**Hand-over note: small-boat anchor set**

I visited a chandlery chain that supplies kayak, dinghy and paddleboard owners. Their customers stop to fish or swim over rock, weed and sand, and have hardly any stowage. The chain wants a small folding grapnel anchor, sold as a set with its line and a marker float. They would take 20,000 sets a year.

What they need:

- **Stowage:** folded, the anchor goes into a round locker 350 mm long and 90 mm across.
- **Mass:** the anchor alone weighs at least 1.5 kg, or it won't settle, and at most 1.9 kg, because people carry it.
- **Pull:** 500 N on the line, along the anchor or across it, must leave nothing bent, even when a single arm has caught.
- **Staying open:** an arm pushed back toward folded with 100 N at its tip must stay open.
- **Handling:** opened and folded with wet gloves, no tools and no loose parts to drop overboard. It must stay locked in both states.
- **Recovery:** the owner needs a way to free it when it is jammed behind a rock.
- **Environment:** salt water, sand and sun, for three seasons without seizing.
- **Line:** the chain's standard is 8 m of 6 mm braided line, with a DIN 5299 form C 6 x 60 snap hook at each end. The anchor must take that hook.
- **Float:** at least 2 N of lift, on the line, and able to be shifted along it by hand.

The set will sell at about 35 euros, so our works cost has to stay under 10 euros.

We have the usual means of a marine hardware maker: press shop, welding and brazing, iron and non-ferrous foundry, plastics and foam moulding, machining, plating and paint. Rope, fasteners, springs, bar, sheet and standard fittings come from regular suppliers.

The designer's answer:

**What the pull does**

Three cases size the anchor. In the first, one fluke hooks a rock and takes the whole 500 N near its tip. In the second, the shank is trapped and the line pulls 500 N across its eye. In the third, 100 N at a tip tries to fold an open fluke. The first two must not bend anything; the third tests the lock.

**Folding toward the eye**

The flukes can fold up along the shank or down past the crown. The eye end is 255 mm above the pivots and a fluke reaches 114 mm, so folding down makes 369 mm and misses the 350 mm locker. The line's pull would also drive the flukes toward folded, and the lock would have to carry it. Folding up, the pull opens the flukes against a solid stop and the lock only has to keep them there.

**Four flukes**

Three flukes would save a casting. Seen along the shank as it lies on two tips, though, three flukes meet the ground at 30 degrees and four at 45. With tips 123 mm from the axis, the line between those two tips runs about 87 mm from the axis instead of 62, and the points bite more steeply. I take four.

**Iron, and hollow spoons**

The castings hold about 235 cm³. In aluminium that is 0.6 kg, far below the 1.5 kg floor. Stainless would suit the salt, but nearly 1.9 kg of it in castings does not fit a 10 euro set. Ductile iron, grade 500-7 with 320 MPa yield, gives weight and toughness cheaply, and needs a coating.

The flukes are curved spoons 35 mm wide, with a floor of about 4.5 mm. Filling their hollows would add 10 cm³ each, or 0.29 kg in all, and pass the 1.9 kg limit.

**Hinge and heel**

Each fluke has a fork 9 mm wide over a crown ear 7.8 mm thick at the pivot. Below the pivot its flat heel stops on the crown, with the fluke 23 degrees above square to the shank.

The heel's lever is short. 500 N acts 89.5 mm out from the pivot, and the shortest heel lever is 10.5 mm: 500 × 89.5 / 10.5 = 4.3 kN on the heel, and about 4.2 kN on the pivot. A 6 mm stainless rivet in double shear sees 4200 / 57 = 74 MPa. The ear has 5.3 mm of iron on each side of its hole: 4200 / (2 × 5.3 × 7.8) = 51 MPa. The fluke's bending stress I estimate at 175 MPa, to be tested.

The rivet is countersunk flush at both ends, so it leaves nothing to snag the line.

**One collar, two locks**

A loose pin would get lost, and a spring detent would sit in sand and salt. A sliding collar, captive on the shank, can lock both states. Lowered, its rim sits in 45 degree seats on the fluke roots. Raised 92 mm, its cup holds the four folded tips.

A plain bayonet would need close castings: 1 mm of slack under the collar lets a fluke fold 4 degrees. So two ramps of 18 mm lead wedge under lugs on the shank. They run on 27 degrees past the nominal lock, which takes up 18 × 27 / 360 = 1.35 mm of scatter and wear.

100 N at a tip, 114 mm out, works against a 10.25 mm lever at the seat. That gives 1.1 kN on the seat, or 790 N along the shank into the lugs. The ramps push back with 790 × 18 / 2π = 2.3 Nm. Friction at the lugs and at the wider seats holds this from a coefficient of about 0.06.

Should the wedge slacken, a low lip at each ramp's foot catches the lug. To unlock, the user holds the collar down, twists it 103 degrees by two horns and lifts it.

**Getting the collar on**

The collar's bore is 19 mm. It passes neither the 35 mm head nor the crown's ears, so something must be joined after it. Casting shank and crown as one would mean packing a finished collar into every mould, which our foundry does not do. Arc welding leaves hard, brittle iron beside the bead. I cast the crown separately and silver braze it on.

The shank's foot is turned to 17.4 mm and the socket drilled to 17.5 mm by 24 mm deep. Straight pull puts 500 / (π × 17.5 × 24) = 0.4 MPa on the braze. A pull across the eye also bends the joint, with 500 × 230.5 = 115 Nm at the socket's mouth; the braze's stress from that is still to be worked out.

**The shank sets the limit**

With 500 N across the eye, the worst section is where the foot has tapered down to the 17 mm bar, 218.5 mm below the eye's centre: 109 Nm / 482 mm³ = 227 MPa. A 15 mm bar would reach 330 MPa and yield. The taper leaves no shoulder at this point.

The head swells to stop the collar and puts weight at the line end. It is scooped to a 9 mm tongue with a 16 mm eye. The 6.5 mm of iron over the eye passes the snap hook's 8 mm gate.

**Sand castings, two coats**

At 20,000 shanks and 80,000 flukes a year, green-sand casting needs only modest patterns and suits these thick, rounded shapes. Main faces have 1.2 degrees of draft. The shank's eye and lugs lie along the mould's pull, so it needs no core. Crown and shank are machined only at their joint and the ear holes. The fluke has one core for fork and hollow, and the collar one for cup, bore and keyways. Moving fits have 1.2 mm of play in the fork and 2 mm in the collar's bore, for cast surfaces and for sand to wash out. The foundry's scatter has to be checked against both.

Everything iron gets 25 micrometres of zinc, then, outside the hinges, 80 of red polyester powder.

**Line, hooks and float**

The line is braided polyester, which stands sun and stretches little. The hooks are stainless, bought to the chain's standard. A ring at the crown's foot with a 10 mm hole takes the line for backing the anchor out: tie on there, lash lightly to the head, and a hard pull breaks the lashing.

The float is closed-cell EVA foam, 120 by 70 mm, about 330 cm³. It displaces 3.2 N of water and weighs about 0.6 N. The line goes through its 16 mm bore, round the outside and through again, so it grips when taut and shifts when slack.

**Order of assembly**

1. Clean and machine the castings.
2. Slide the collar over the shank's foot and up to the head.
3. Clean the joint of graphite, flux it and braze on the crown. Zinc plate this body, and the flukes.
4. Rivet on the flukes with a shim in each fork, and grind the tails flush.
5. Try both locks, dress tight lugs and scrap every set that doesn't wedge in both. Touch up the zinc, then powder coat with the flukes open and the collar midway, then free the joints.
6. Thread the float, tie on the hooks and hank the line.
7. Pull-test samples, fold, lock and pack.

**Check against the brief**

- **Stowage:** met, 310 mm long and 76 mm across the folded flukes, for a locker of 350 by 90 mm.
- **Mass:** met by calculation at about 1.7 kg, between 1.5 and 1.9, to be weighed.
- **500 N pull:** the shank meets it by calculation, and the ears and rivets do for a pull along the anchor. The flukes, the crown's hub, braze, knots and hooks are to be tested, and so is a sideways pull on one fluke, once its bending of the ear and fork has been calculated; if they yield, they must be thickened. The shank begins to yield at about 700 N across the eye, a margin of 1.4. No pin backs up the braze; one must be added if the joint gives in the pull tests.
- **100 N on an open fluke:** met by calculation while the collar is wedged and friction is at least 0.06, which has to be measured on wet, fouled paint. Slack on its catches, it lets a fluke fold by an estimated 9 degrees.
- **Staying locked:** missed until the ramps have a wear limit, and both locks are still to be tested. A set cast too loose to wedge has only its catches, and a knock on a horn can turn a slack collar past them, so step 5 scraps it. A set that wedges only near the ramps' ends passes, but can wear slack within three seasons. A trial batch has to set how much ramp a new set must have left, and show what the scrap adds to the cost. The model doesn't have this limit.
- **Handling:** no tools or loose parts. Gloved use is to be tested.
- **Recovery:** the trip ring is provided; breaking out is to be tested.
- **Three seasons in salt:** to be tested. The hinges have zinc only and will rust where they wear. If that stiffens them, the ears need bushes that don't corrode.
- **Hook and line:** met; the eye takes the 6 x 60 hook, 6.5 mm of iron through an 8 mm gate, and the line is drawn 6 mm thick and about 8 m long.
- **Float:** lift met by calculation at about 2.6 N, where 2 N is asked; shifting it by hand is to be tested.
- **Under 10 euros:** not costed. Iron sand castings, little machining, and a standard rivet, hook and line serve it, but castings, brazing, coating and bought parts must be priced before release.

design.py (build123d, millimetres) builds the pieces and their assembly, and ends with product, the parts list, where each made piece names the folder of its shop programs. Its other words: bodies: what moves as one, the first standing still; joins: how the copies of a body hold; joints: a tree, each at 0 in the pose drawn; after: joints that move first; holds_by: the pair that keeps a setting, or hand, or load; lifted: off the floor for this move; stops: copies that meet at the end of a range; cables: drawn only; order: each copy with the way it comes from, and how far; show: about six seconds of the product at work; set: formed after fitting; beside: lies by the product; digs: goes into the ground; yearly: how many are made in a year; spec: the ratings, loads, sizes and flows of such a product; turn: leaves its place by turning.

FILE: design.py
"""Folding grapnel anchor of the 1.5 kg class, locked open, with its float and two snap hooks."""
from math import asin, cos, degrees, pi, radians, sin, sqrt, tan

from build123d import *


# Heights (_Z) run along the shank from the end of the trip eye.
LENGTH = 310
DRAFT = 1.2

# Shank
SHANK_D, NECK_Z = 17, 228
HEAD = [(11.5, 249), (16, 264), (17.5, 276), (15.5, 294), (9, 307)]  # radius, height
EYE_T, SCOOP_Z, SCOOP_ANGLE, SCOOP_R = 9, 293, 33, 12
EYE_Z, EYE_D, EYE_FLARE = 295.5, 16, 22  # its rim passes the 8 mm gate of a DIN 5299 C 6 x 60 hook
LUG_SPAN, LUG_W = 26.5, 5.5
OPEN_LUG_Z, OPEN_LUG_L = 85.5, 7
FOLDED_LUG_Z, FOLDED_LUG_L = 177.5, 10
SHANK_CLOCK = -25  # lugs and eye against the flukes
# The collar passes neither head nor ears, so the crown is a casting of its own, brazed on after it
SOCKET_D, SOCKET_DEPTH, BRAZE_GAP = 17.5, 24, 0.1  # the gap is on the diameter
RUN_OUT, LEAD_IN, MOUTH = 6, 1, 0.6  # the foot is thicker than the bar and tapers into it, with no shoulder

# Crown
HUB_D, HUB_Z = 24, 65  # the ears brace it up to its mouth
PIVOT_R, PIVOT_Z = 21, 55
EAR_T, EAR_R, EAR_HOLE = 7.8, 8.5, 6.4  # the thickness holds at the pivot
FOOT_Z, BRIM_Z, STOP_Z = 21, 35, 43
STOP_ANGLE = 12  # flare of the faces that the heels bear on
TRIP_D, TRIP_T = 10, 7.5

# Fluke: x runs from the pivot to the tip, z toward the hollow side
FLUKES = 4
RISE, FOLD = 23, 68.2
KNUCKLE_R, HEEL_W, EDGE_R = 8.5, 20, 1.5
FORK_W, FORK_X, CHEEK_R = 9, 18, 1.2
SEAT_ANGLE = 45  # the collar's rim wedges into a cone in each cheek
# x, half width, then the heights of rim, hollow, lower edge and back
HEEL = [(-20, HEEL_W / 2, 12.5, 12.3, -15, -17),
        (22, HEEL_W / 2, 8.5, 8.2, -15.5, -17)]
THROAT = [HEEL[-1],
          (26, 11, 7.8, 5.4, -9.2, -11.6),
          (31, 12.7, 7, 2.6, -3.8, -8.1),
          (38, 15, 6, -0.4, -0.8, -6.9)]
BLADE = [THROAT[-1],  # rim and tip stay 4 thick so that the iron fills them
         (50, 17, 4.6, -3, -0.9, -8),
         (62, 17.6, 3.3, -4.2, -2, -8.6),
         (74, 17.2, 3, -4.1, -2.3, -8.4),
         (86, 15.3, 3.8, -2.3, -1.4, -6.6),
         (98, 11.4, 5.8, 1.8, 0.7, -2.8),
         (110, 5.2, 9.3, 8.6, 4.1, 3.4)]
TIP = [BLADE[-1],
       (112, 3.8, 9.9, 9.7, 5, 4.6),
       (113.3, 2.4, 9.9, 10, 5.9, 5.7),
       (113.9, 1, 8.8, 8.9, 7.3, 7.2)]
RIVET_D, RIVET_L, RIVET_HOLE, SINK_D = 6, 24, 6.1, 10.4  # GB/T 869, 90 degree head; flush at both ends

# Collar
COLLAR_Z, COLLAR_D, RIM_R = 64.5, 52, 2.5
DOME_H, DOME_TOP_D, SHOULDER_R = 24, 26, 5
RAMP_H, RAMP_LEAD, RAMP_DISH = 21, 18, 3  # two self-locking screw ramps wedge under the lugs
CATCH_CLOCK, CATCH_H = 75, 1.8  # a lip between each ramp's foot and its keyway stops a slack collar
CUP_D, CUP_ANGLE, CUP_DEPTH = 40.8, 30, 13.5  # a cone that pinches the folded tips against the shank
PLAY = 2  # of bore and keyways, on the width
TWIST, TWIST_STOP = 103, 108.7
HORN_CLOCK, HORN_R, HORN_BLEND = -53, 10.5, 3
HORN = [(5, 25, 12), (16, 23.5, 8), (28.5, 17.5, 6)]  # height, outer radius, width
LOCK_TRAVEL = FOLDED_LUG_Z - OPEN_LUG_Z
CLEAR, LIFT = 120, 152.1  # travel that frees the tips, and up to the head

FLOAT_L, FLOAT_D, FLOAT_END_D, FLOAT_END_R, SEAM = 120, 70, 48, 12, 0.5
FLOAT_BORE = 16  # takes two passes of line
HOOK_WIRE, HOOK_L, HOOK_BOW_R, HOOK_EYE_R = 6, 60, 12, 7  # DIN 5299 C
GATE_FROM, GATE_TO, GATE_SWING = 5, 33, 43.1
GATE_TAIL, TONGUE_T, GATE_RIVET_D = 3, 2, 2  # the spring inside the gate is left out
LINE_D = 6
BEND_R, KNOT_WRAPS = 1.5 * LINE_D, 2.6  # the knots are the line's tightest bends; their tucks are left out
HANK_L, HANK_D, STRANDS, WRAPS = 220, 44, 18, 21  # about 8 m of line in all

YAW, LEAN, CROWN_HEIGHT = -30, 48.1, 2.85
FLOAT_AT, SET_YAW = (165, 300), 30
HANK_AT, HOOKS_AT = (120, 10), [(-85, -105, -65), (-10, -190, 150)]  # x, y from the float, and a hook's heading
HOOK_TILT = 7


def slope(angle):
    return tan(radians(angle))


def lock_lug(z, length):
    """Its underside slopes with the collar's ramp."""
    half = LUG_W / 2
    rise = half * RAMP_LEAD / (pi * (LUG_SPAN - PLAY))
    with BuildPart() as lug:
        with BuildSketch(Plane.YZ) as section:
            Polygon((-half, z + rise), (half, z - rise), (half, z + length), (-half, z + length), align=None)
            fillet(section.vertices(), 1)
        extrude(amount=LUG_SPAN / 2, taper=DRAFT)
        fillet(lug.edges().group_by(Axis.X)[-1], 0.6)
    return lug.part


def make_shank():
    r, foot, end = SHANK_D / 2, (SOCKET_D - BRAZE_GAP) / 2, HUB_Z - SOCKET_DEPTH
    with BuildPart() as shank:
        with BuildSketch(Plane.YZ):
            with BuildLine():
                Polyline((0, LENGTH), (0, end), (foot - LEAD_IN, end), (foot, end + LEAD_IN),
                         (foot, HUB_Z + RUN_OUT), (r, HUB_Z + 2 * RUN_OUT), (r, NECK_Z))
                Spline((r, NECK_Z), *HEAD, (0, LENGTH), tangents=((0, 1), (-1, 0)))
            make_face()
        revolve(axis=Axis.Z)
        # Two scoops flatten the head to its eye
        with BuildSketch(Plane.XZ) as scoops:
            with Locations((EYE_T / 2, SCOOP_Z)):
                Polygon((0, 0), (20, -20 / slope(SCOOP_ANGLE)), (20, 30), (0, 30), align=None)
            fillet(scoops.vertices().sort_by(Axis.Y)[1], SCOOP_R)
            mirror(about=Plane.YZ)
        extrude(amount=25, both=True, mode=Mode.SUBTRACT)
        fillet([e for e in shank.edges(Select.LAST) if abs(e.center().X) > 1 and e.geom_type != GeomType.LINE], 4)
        # Flared eye for the line or a DIN 5299 C 6 x 60 hook
        with BuildSketch(Plane.XY.offset(EYE_Z)) as eye:
            waist = EYE_D / 2 - EYE_T / 2 * (1 / cos(radians(EYE_FLARE)) - 1)
            mouth = waist + 20 * slope(EYE_FLARE)
            Polygon((-20, 0), (20, 0), (20, mouth), (0, waist), (-20, mouth), align=None)
            fillet(eye.vertices().sort_by(Axis.X)[2], EYE_T / 2)
        revolve(axis=Axis((0, 0, EYE_Z), (1, 0, 0)), mode=Mode.SUBTRACT)
        flares = shank.faces().filter_by(GeomType.CONE)
        fillet([e for e in flares.edges() if abs(e.center().X) > 2 and e.geom_type != GeomType.LINE], 2)
        with PolarLocations(0, 2):
            add([lock_lug(OPEN_LUG_Z, OPEN_LUG_L), lock_lug(FOLDED_LUG_Z, FOLDED_LUG_L)])
    return shank.part


def stop_radius(z):
    """Distance from the shank's axis to the open heel's end face."""
    return PIVOT_R - KNUCKLE_R / cos(radians(STOP_ANGLE)) + (PIVOT_Z - z) * slope(STOP_ANGLE)


def foot_section(z, half, draft=DRAFT):
    """A square with rounded corners, each side ridged by the draft."""
    cheek = FORK_W / 2 + CHEEK_R
    ridge, corner = half + cheek * slope(draft), half - (half - cheek) * slope(draft)
    with BuildSketch(Plane.XY.offset(z)) as section:
        Polygon(*[Vector(p).rotate(Axis.Z, 90 * k) for k in range(4) for p in ((ridge, 0), (corner, corner))], align=None)
        fillet([v for v in section.vertices() if abs(v.X * v.Y) > 1], 3)
    return section.sketch


def crown_casting():
    """Foot, hub, four drafted ears and the trip eye."""
    with BuildPart() as ear:
        with BuildSketch(Plane.XZ):
            Polygon((0, STOP_Z - 5), (HUB_D / 2, STOP_Z - 5), (0, HUB_Z - 0.5), align=None)
            with Locations((PIVOT_R, PIVOT_Z)):
                Circle(EAR_R)
            make_hull()
        extrude(amount=EAR_T, both=True, taper=DRAFT)
        with BuildSketch(Plane.YZ):
            Rectangle(EAR_T + 2 * PIVOT_R * slope(DRAFT), 3 * HUB_Z)
        extrude(amount=2 * PIVOT_R, taper=DRAFT, mode=Mode.INTERSECT)
    with BuildPart() as crown:
        brim = stop_radius(BRIM_Z)
        levels = [(FOOT_Z, 8, 12), (BRIM_Z - 4, brim - 2, 4), (BRIM_Z, brim), (STOP_Z, stop_radius(STOP_Z)), (STOP_Z + 4, 7, 12)]
        loft([foot_section(*level) for level in levels], ruled=True)
        with BuildSketch(Plane.XY.offset(STOP_Z)):
            Circle(HUB_D / 2)
        extrude(amount=HUB_Z - STOP_Z)
        with PolarLocations(0, FLUKES):
            add(ear.part)
        hub = crown.faces().filter_by(GeomType.CYLINDER).sort_by(SortBy.AREA)[-1]
        fillet([e for e in hub.edges() if e.bounding_box().size.Z > 12], 2)
        with Locations((0, 0, TRIP_D / 2 + TRIP_T)):
            Torus((TRIP_D + TRIP_T) / 2, TRIP_T / 2, rotation=(0, 90, 0))
    return crown.part


def make_crown():
    r, floor = SOCKET_D / 2, HUB_Z - SOCKET_DEPTH
    with BuildPart() as crown:
        add(crown_casting())
        with BuildSketch(Plane.XZ):
            Polygon((0, floor), (r, floor), (r, HUB_Z - MOUTH), (r + MOUTH, HUB_Z), (0, HUB_Z), align=None)
        revolve(axis=Axis.Z, mode=Mode.SUBTRACT)
        with Locations(*RIVET_PLACES):
            Cylinder(EAR_HOLE / 2, FORK_W, mode=Mode.SUBTRACT)
    return crown.part


def fluke_section(x, half, rim, hollow, edge, back):
    with BuildSketch(Plane.YZ.offset(x)) as section:
        with BuildLine():
            ThreePointArc((half, rim), (0, hollow), (-half, rim))
            Line((-half, rim), (-half, edge))
            ThreePointArc((-half, edge), (0, back), (half, edge))
            Line((half, edge), (half, rim))
        make_face()
        fillet(section.vertices(), min(EDGE_R, 0.4 * (rim - edge)))
    return section.sketch


def fluke_casting():
    """A pointed spoon on a deep, forked heel."""
    seat = COLLAR_D / 2 - RIM_R + RIM_R * slope(SEAT_ANGLE / 2)  # its radius at the collar's underside
    with BuildPart() as waste:
        # Seat for the collar's rim, round the shank's axis when the fluke is open
        with Locations(FLUKE_PLACES[0].inverse() * Pos(0, 0, COLLAR_Z)):
            Cone(seat - 6 / slope(SEAT_ANGLE), seat + 6 / slope(SEAT_ANGLE), 12)
        with BuildSketch(Plane.XZ):
            Rectangle(40, 80, align=(Align.MAX, Align.CENTER))
        extrude(amount=HEEL_W, both=True)
        # Round knuckle, running into the flat face that stops on the crown
        with BuildSketch(Plane.XZ):
            Circle(KNUCKLE_R)
            Rectangle(2 * KNUCKLE_R, 40, rotation=STOP_ANGLE - RISE, align=(Align.CENTER, Align.MAX))
        extrude(amount=HEEL_W, both=True, mode=Mode.SUBTRACT)
    with BuildPart() as fluke:
        for rows in (HEEL, THROAT, BLADE, TIP):
            loft([fluke_section(*row) for row in rows], ruled=rows is HEEL)
        add(waste.part, mode=Mode.SUBTRACT)
        # Fork, with the edges of its cheeks rounded to clear the ear's root
        with BuildSketch():
            with Locations((FORK_X, 0)):
                RectangleRounded(50, FORK_W, 2, align=(Align.MAX, Align.CENTER))
        extrude(amount=30, both=True, mode=Mode.SUBTRACT)
        ends = fluke.faces().filter_by(lambda face: face.bounding_box().max.X < 0)
        fillet([e for e in ends.edges() if e.center().Z < 0], CHEEK_R)
    return fluke.part


def make_fluke():
    r, cheek = RIVET_HOLE / 2, HEEL_W / 2
    with BuildPart() as fluke:
        add(fluke_casting())
        # Rivet hole, countersunk in both cheeks
        with BuildSketch():
            Polygon((0, 0), (r, 0), (r, cheek - SINK_D / 2 + r), (SINK_D / 2 + 1, cheek + 1), (0, cheek + 1), align=None)
            mirror(about=Plane.XZ)
        revolve(axis=Axis.Y, mode=Mode.SUBTRACT)
    return fluke.part


def make_rivet():
    r, end = RIVET_D / 2, HEEL_W / 2
    with BuildPart() as rivet:
        with BuildSketch(Plane.XZ):
            Polygon((0, 0), (r, 0), (r, end - SINK_D / 2 + r), (SINK_D / 2, end), (0, end), align=None)
            mirror(about=Plane.XZ)
        revolve(axis=Axis.Z)
    return rivet.part


def collar_outside():
    r, top = COLLAR_D / 2, (DOME_TOP_D / 2, DOME_H)
    foot, start = RAMP_H - RAMP_LEAD * CATCH_CLOCK / 360, Plane.XZ.rotated((0, 0, CATCH_CLOCK))
    with BuildSketch(start) as dome:
        with BuildLine():
            Polyline(top, (0, DOME_H), (0, 0), (r - RIM_R, 0))
            TangentArc((r - RIM_R, 0), (r, RIM_R), tangent=(1, 0))
            TangentArc((r, RIM_R), top, tangent=(0, 1))
        make_face()
    # A ramp rises out of its pocket and ends in a horn; it is dished, so that a lug bears first at its outer end
    with BuildPart() as ramp:
        add(dome.sketch)
        revolve(axis=-Axis.Z, revolution_arc=CATCH_CLOCK - HORN_CLOCK + 5)
        with BuildSketch(start):
            with Locations((SHANK_D / 2, foot)):
                Rectangle(r, 10, rotation=RAMP_DISH, align=Align.MIN)
        sweep(path=Rot(0, 0, CATCH_CLOCK) * Helix(RAMP_LEAD, RAMP_LEAD / 2, r, lefthand=True), is_frenet=True, mode=Mode.SUBTRACT)
        fillet(ramp.edges().filter_by(GeomType.BSPLINE).sort_by(SortBy.LENGTH)[-1], SHOULDER_R)
    # A horn: finger grip, and stop for the twist
    with BuildPart() as horn:
        for z, outer, width in HORN:
            with BuildSketch(Pos(HORN_R, 0, z)):
                RectangleRounded(outer - HORN_R, width, 2.5, align=(Align.MIN, Align.CENTER))
        loft()
        fillet(horn.faces().sort_by(Axis.Z)[-1].edges(), EDGE_R)
    with BuildPart() as collar:
        add(dome.sketch)
        revolve(axis=Axis.Z)
        split(bisect_by=Plane.XY.offset(foot + CATCH_H), keep=Keep.BOTTOM)
        fillet(collar.edges().sort_by(Axis.Z)[-1], SHOULDER_R)
        with PolarLocations(0, 2, HORN_CLOCK):
            add(horn.part)
        fillet(collar.new_edges, HORN_BLEND)
        # The pockets, whose end walls are the catches
        with BuildSketch(start, start.rotated((0, 0, 180))):
            with Locations((0, foot)):
                Rectangle(LUG_SPAN / 2 + PLAY, CATCH_H, align=Align.MIN)
        revolve(axis=-Axis.Z, revolution_arc=45, mode=Mode.SUBTRACT)
        with PolarLocations(0, 2):
            add(ramp.part)
    return collar.part


def collar_inside():
    """The cup that takes the folded tips, the bore and the two keyways."""
    with BuildPart() as inside:
        Cone(CUP_D / 2, CUP_D / 2 - CUP_DEPTH * slope(CUP_ANGLE), CUP_DEPTH, align=(Align.CENTER, Align.CENTER, Align.MIN))
        fillet(inside.edges().sort_by(Axis.Z)[-1], 2)
        with BuildSketch():
            Circle((SHANK_D + PLAY) / 2)
            RectangleRounded(LUG_SPAN + PLAY, LUG_W + PLAY, 2, rotation=TWIST)
        extrude(amount=HORN[-1][0])
    return inside.part


def make_collar():
    with BuildPart() as collar:
        add(collar_outside())
        add(collar_inside(), mode=Mode.SUBTRACT)
    return collar.part


def make_float():
    r, end = FLOAT_D / 2, FLOAT_L / 2
    with BuildPart() as barrel:
        with BuildSketch(Plane.XZ) as half:
            with BuildLine():
                Polyline((FLOAT_END_D / 2, end), (FLOAT_BORE / 2 + end * slope(DRAFT), end), (FLOAT_BORE / 2, 0), (r, 0), (r - SEAM, SEAM))
                TangentArc((r - SEAM, SEAM), (FLOAT_END_D / 2, end), tangent=(-slope(DRAFT), 1))
            make_face()
            fillet(half.vertices().group_by(Axis.Y)[-1].sort_by(Axis.X)[-1], FLOAT_END_R)
            fillet(half.vertices().group_by(Axis.Y)[-1].sort_by(Axis.X)[0], 3)
            mirror(about=Plane.XZ)
        revolve(axis=Axis.Z)
    return barrel.part


def make_hook():
    """Pear-shaped frame about the middle of its small eye, open where the gate lies."""
    side = Vector(0, 1).rotate(Axis.Z, HOOK_TAPER)
    other, bow = Vector(side.X, -side.Y), Vector(HOOK_CENTRES, 0)
    with BuildPart() as hook:
        with BuildLine() as path:
            Line(at(GATE_PLACE, GATE_FROM, 0), other * HOOK_EYE_R)
            ThreePointArc(other * HOOK_EYE_R, (-HOOK_EYE_R, 0), side * HOOK_EYE_R)
            Line(side * HOOK_EYE_R, bow + side * HOOK_BOW_R)
            ThreePointArc(bow + side * HOOK_BOW_R, bow + (HOOK_BOW_R, 0), bow + other * HOOK_BOW_R)
        with BuildSketch(Plane(path.wire() @ 0, z_dir=path.wire() % 0)):
            Circle(HOOK_WIRE / 2)
        sweep()
        # Flattened ends for the gate's two slots, and its rivet
        with BuildSketch(GATE_PLACE):
            with Locations((GATE_FROM + 2, 0)):
                SlotOverall(9, 4.5)
            with Locations((GATE_TO, 0)):
                SlotOverall(9, 3)
        extrude(amount=TONGUE_T / 2, both=True)
        with Locations(GATE_PIVOT):
            Cylinder(GATE_RIVET_D / 2, HOOK_WIRE)
    return hook.part


def make_gate():
    length = GATE_TO - GATE_FROM - 1
    with BuildPart() as gate:
        with BuildSketch(Plane.YZ.offset(-GATE_TAIL)):
            Circle(HOOK_WIRE / 2)
        extrude(amount=length)
        fillet(gate.edges().filter_by(GeomType.CIRCLE), 1)
        with Locations((-GATE_TAIL, 0, 0), (length - GATE_TAIL, -HOOK_WIRE / 4, 0)):
            Box(13, HOOK_WIRE, TONGUE_T + 0.2, mode=Mode.SUBTRACT)
        Cylinder(GATE_RIVET_D / 2 + 0.05, 2 * HOOK_WIRE, mode=Mode.SUBTRACT)
    return gate.part


ARMS = [Rot(0, 0, 360 / FLUKES * k) * Pos(PIVOT_R, 0, PIVOT_Z) for k in range(FLUKES)]
FLUKE_PLACES = [arm * Rot(0, -RISE, 0) for arm in ARMS]
RIVET_PLACES = [arm * Rot(90, 0, 0) for arm in ARMS]
HOOK_CENTRES = HOOK_L - HOOK_WIRE - HOOK_BOW_R - HOOK_EYE_R
HOOK_TAPER = degrees(asin((HOOK_BOW_R - HOOK_EYE_R) / HOOK_CENTRES))
GATE_PLACE = Rot(0, 0, -HOOK_TAPER) * Pos(0, -HOOK_EYE_R)
GATE_PIVOT = GATE_PLACE * Pos(GATE_FROM + 1 + GATE_TAIL, 0)

POSE = Pos(0, 0, CROWN_HEIGHT) * Rot(0, 0, YAW) * Rot(0, LEAN, 0) * Rot(0, 0, 180 / FLUKES)
LINE_SET = Pos(*FLOAT_AT) * Rot(0, 0, SET_YAW)
FLOAT_PLACE, HANK_PLACE = LINE_SET * Pos(0, 0, FLOAT_D / 2), LINE_SET * Pos(*HANK_AT, HANK_D / 2)
HOOK_HEIGHT = HOOK_WIRE / 2 + (HOOK_CENTRES + HOOK_BOW_R) * sin(radians(HOOK_TILT))
HOOK_PLACES = [LINE_SET * Pos(x, y, HOOK_HEIGHT) * Rot(0, 0, heading) * Rot(0, HOOK_TILT, 0) for x, y, heading in HOOKS_AT]


def at(place, *point):
    return tuple((place * Pos(*point)).position)


def way(place, *direction):
    return tuple((place * Pos(*direction)).position - place.position)


def follow(curve, steps):
    """Even points along a curve, each with its direction."""
    return [(curve @ (k / steps), curve % (k / steps)) for k in range(steps + 1)]


def placed(place, spots):
    return [(Vector(at(place, *point)), Vector(way(place, *direction)).normalized()) for point, direction in spots]


def knot(hook):
    """The standing part runs round the wire of the hook's eye, is wrapped round itself and ends in a tail."""
    r, length = LINE_D / 2, KNOT_WRAPS * LINE_D
    loop = Vector(-HOOK_EYE_R, 0, 0) + Vector(LINE_D - BEND_R, 0, 0).rotate(Axis.Y, 45)
    eye = ThreePointArc(loop + (0, 0, BEND_R), loop + (BEND_R, 0, 0), loop - (0, 0, BEND_R))
    core = eye @ 1 + (-BEND_R - 1, 0, BEND_R * sqrt(2))
    wraps = Plane(core, x_dir=(0, -1, -1), z_dir=(-1, 0, 0)) * Helix(LINE_D, length, BEND_R)
    lead = TangentArc(eye @ 1, wraps @ 0, tangent=eye % 1)
    tail = TangentArc(wraps @ 1, wraps @ 1 - (BEND_R, 0, BEND_R + 2), tangent=wraps % 1)
    standing = [((-75, 0, -14), (6, 0, 1)), (core - (length, 0, 0), (2, 0, 1)), (core + (-r, 0, r), (1, 0, 0))]
    turns = follow(eye, 6) + follow(lead, 3)[1:-1] + follow(wraps, 30) + follow(tail, 3)[1:]
    return placed(hook, standing + turns + [((-68, LINE_D, -13), (-8, -1, -1))])


def float_turn():
    """Through the bore, round the outside and through again, with the slack on each side."""
    r, along = LINE_D / 2, (0, -1, 0)
    end, side, floor = FLOAT_L / 2 + r, FLOAT_D / 2 + r, r - FLOAT_D / 2
    before = [((-122, 25, floor), (1, 4, 0)), ((-85, end + 35, floor), (4, 3, 0)), ((-28, end + 37, -12), (5, -2, 2)),
              ((-r, end, 0), (1, -6, 0)), ((-r, 0, r), along)]
    shoulder = ThreePointArc((r, 11 - end, r), (16, -end - 2, r), (side - 9.5, 7.5 - end, r))
    other = shoulder.mirror(Plane.XZ).reversed()
    turn = follow(shoulder, 6) + [((side, 0, r), (0, 1, 0))] + follow(other, 6)
    after = [((r, 0, -r), along), ((r, -end, -r), along), ((20, -end - 28, -14), (2, -1, -1)), ((55, -end - 25, floor), (4, 5, 0)),
             ((72, -30, floor), (1, 6, 0)), ((76, 45, floor), (1, 10, 0)), ((92, 70, -13), (2, 1, 3))]
    return placed(FLOAT_PLACE, before + turn + after)

def hank():
    """The wraps, then the strands inside them, each after its bight."""
    r, half = LINE_D / 2, WRAPS * LINE_D / 2
    wrap, clock = HANK_D / 2 - r, 360 * 5 / STRANDS
    wraps = Plane((0, half, 0), x_dir=(0, 0, 1), z_dir=(0, -1, 0)) * Helix(LINE_D, 2 * half, wrap, lefthand=True)
    last = Vector(2 * LINE_D, 0, wrap)
    spots = follow(wraps, 6 * WRAPS) + follow(TangentArc(wraps @ 1, last - (0, half + 13, 0), tangent=wraps % 1), 3)[1:-1]
    for k in range(STRANDS):
        up, core, bight = Vector(0, (-1) ** k), wrap - LINE_D * (2 if k % 3 == 0 else 1), HANK_L / 2 - r - LINE_D * ((k - 1) % 3)
        inner, outer = (Vector(x, 0, 0).rotate(Axis.Y, clock * (k + 1)) for x in (core, core + r))
        foot = up * ((outer - last).length / 2 - bight)
        spots += follow(ThreePointArc(last + foot, (last + outer) / 2 - up * bight, outer + foot), 6)
        spots += [(inner - up * half, up), (inner + up * half, up)]
        last = outer
    slack = [((14, -HANK_L / 2 - 25, -15), (-1, -5, -1)), ((-14, -HANK_L / 2 - 100, -wrap), (-4, -5, 0))]
    return placed(HANK_PLACE, spots + slack)


def line_route():
    """The line from end to end: knot, turn round the float, hank, knot."""
    first, last = (knot(hook) for hook in HOOK_PLACES)
    spots = [(point, -direction) for point, direction in first[::-1]] + float_turn() + hank() + last
    return [["anchor", tuple(point), tuple(direction)] for point, direction in spots]


if __name__ == "__main__":
    fluke, rivet, hook, gate = make_fluke(), make_rivet(), make_hook(), make_gate()
    assembly = Compound(children=[
        POSE * make_crown(),  # Crown-1
        POSE * Rot(0, 0, SHANK_CLOCK) * make_shank(),  # Shank-1
        POSE * Pos(0, 0, COLLAR_Z) * Rot(0, 0, SHANK_CLOCK) * make_collar(),  # Collar-1
        *[POSE * place * fluke for place in FLUKE_PLACES],  # Fluke
        *[POSE * place * rivet for place in RIVET_PLACES],  # Rivet
        FLOAT_PLACE * Rot(90, 0, 0) * make_float(),  # Float-1
        *[place * hook for place in HOOK_PLACES],  # Snap hook
        *[place * GATE_PIVOT * gate for place in HOOK_PLACES],  # Hook gate
    ])

UP, DOWN = way(POSE, 0, 0, 1), way(POSE, 0, 0, -1)
ARM = {n: POSE * place for n, place in enumerate(ARMS, 1)}
GATE = {n: place * GATE_PIVOT for n, place in enumerate(HOOK_PLACES, 1)}
RED = "#b00a14 paint"
SNAP_HOOK = {"bought": "spring snap hook DIN 5299 C 6 x 60", "material": "stainless steel 316", "finish": "stainless steel"}

product = {
    "name": "Folding grapnel anchor",
    "yearly": 20000,
    "pieces": {
        "Shank": {"folder": "shank", "material": "ductile iron", "finish": RED},
        "Crown": {"folder": "crown", "material": "ductile iron", "finish": RED},
        "Collar": {"folder": "collar", "material": "ductile iron", "finish": RED},
        "Fluke": {"folder": "fluke", "material": "ductile iron", "finish": RED},
        "Rivet": {"bought": f"countersunk rivet GB/T 869 {RIVET_D} x {RIVET_L} A4", "material": "stainless steel 316",
                  "finish": RED, "grams": 6, "set": True},
        "Float": {"folder": "float", "material": "foam", "finish": "#f0dc6a plastic"},  # closed-cell EVA
        "Snap hook": {**SNAP_HOOK, "grams": 23},
        "Hook gate": {**SNAP_HOOK, "grams": 5},
    },
    "bodies": {
        "anchor": ["Crown-1", "Shank-1"],
        "collar": ["Collar-1"],
        **{f"fluke {n}": [f"Fluke-{n}", f"Rivet-{n}"] for n in ARM},
        **{f"gate {n}": [f"Hook gate-{n}"] for n in GATE},
    },
    "joins": [
        # Silver brazed by torch under 720 C, the machined faces freed of graphite and fluxed, the collar slid up to the head.
        # A slug of filler on the socket's floor rises until it seals the mouth all round
        ["Shank-1", "Crown-1", "solder"],
        # Orbitally riveted with a shim in the fork; the spare tail is ground flush, and the powder goes on afterwards
        *[[f"Rivet-{n}", f"Fluke-{n}", "stake"] for n in ARM],
    ],
    "joints": [
        # Twisted under either pair of lugs, the collar wedges itself and the flukes fast. Its ramps run on for 27 degrees past 0,
        # for cast scatter and wear. If it slackens, a fluke that swings only presses it on the lugs, where the catches stop it;
        # to pass them it is held down on the flukes as it is turned. A hand holds it only between the two locks
        {"name": "lock", "type": "turn-slide", "on": "anchor", "moves": "collar", "at": at(POSE, 0, 0, COLLAR_Z), "axis": UP,
         "range": {"turn": [-TWIST_STOP, 0], "slide": [0, LIFT]}, "after": {"lock.turn": -TWIST}, "holds_by": "hand"},
        # Unlocked, the flukes swing freely and are folded by hand
        *[{"name": f"fold {n}", "type": "hinge", "on": "anchor", "moves": f"fluke {n}", "at": at(arm, 0, 0, 0), "axis": way(arm, 0, -1, 0),
           "range": [0, FOLD], "after": {"lock.slide": CLEAR, "lock.turn": -TWIST}, "holds_by": "hand", "lifted": True}
          for n, arm in ARM.items()],
        # Each gate is shut by the spring inside it, against the hook's nose
        *[{"name": f"gate {n}", "type": "hinge", "on": "anchor", "moves": f"gate {n}", "at": at(pivot, 0, 0, 0), "axis": way(pivot, 0, 0, 1),
           "range": [0, GATE_SWING], "holds_by": [f"Snap hook-{n}", f"Hook gate-{n}"]} for n, pivot in GATE.items()],
    ],
    "stops": [
        {"joint": "lock.turn", "at": 0, "between": ["Collar-1", "Shank-1"]},
        {"joint": "lock.turn", "at": -TWIST_STOP, "between": ["Collar-1", "Shank-1"]},
        {"joint": "lock.slide", "at": 0, "between": ["Collar-1", "Fluke-1"]},
        {"joint": "lock.slide", "at": LIFT, "between": ["Collar-1", "Shank-1"]},
        *[{"joint": f"fold {n}", "at": 0, "between": [f"Fluke-{n}", "Crown-1"]} for n in ARM],
        *[{"joint": f"fold {n}", "at": FOLD, "between": [f"Fluke-{n}", "Shank-1"]} for n in ARM],
    ],
    "cables": [{"d": LINE_D, "finish": "black fabric", "through": line_route()}],  # braided polyester line
    "beside": ["Float-1", *[f"{piece}-{n}" for piece in ("Snap hook", "Hook gate") for n in GATE]],
    "digs": [f"Fluke-{n}" for n in ARM],
    "order": [
        {"put": ["Shank-1"]},
        {"put": ["Collar-1"], "from": DOWN, "travel": 55},
        {"put": ["Crown-1"], "from": DOWN, "travel": 35},
        *[step for n, arm in ARM.items() for step in (
            {"put": [f"Fluke-{n}"], "from": way(arm, 1, 0, 0), "travel": 40},
            {"put": [f"Rivet-{n}"], "from": way(arm, 0, -1, 0), "travel": 40})],
        # The float is threaded on the line, and the hooks are knotted to its ends
        {"put": ["Float-1"], "from": (0, 0, 1), "travel": 80},
        *[{"put": [f"Snap hook-{n}", f"Hook gate-{n}"], "from": (0, 0, 1), "travel": 20} for n in GATE],
    ],
    "show": [
        {"move": {"lock.turn": -TWIST}, "seconds": 0.8},
        {"move": {"lock.slide": CLEAR}, "seconds": 1.2},
        {"move": {f"fold {n}": FOLD for n in ARM}, "seconds": 2},
        {"move": {"lock.slide": LOCK_TRAVEL}, "seconds": 1},
        {"move": {"lock.turn": 0}, "seconds": 1},
    ],
    "spec": {
        "grams": 1900,
        "use": "outdoor, wet, salt water",
        # A pull of 500 N on the line: on one fluke that has hooked a rock, along the shank, and across it
        "loads": [{"on": "Fluke-1", "newtons": 500, "way": DOWN, "at": at(POSE * FLUKE_PLACES[0], 98, 0, 1.8)},
                  {"on": "Shank-1", "newtons": 500, "way": UP, "at": at(POSE, 0, 0, EYE_Z + EYE_D / 2)},
                  {"on": "Shank-1", "newtons": 500, "way": way(POSE, 1, 0, 0), "at": at(POSE, 0, 0, EYE_Z)}],
    },
}
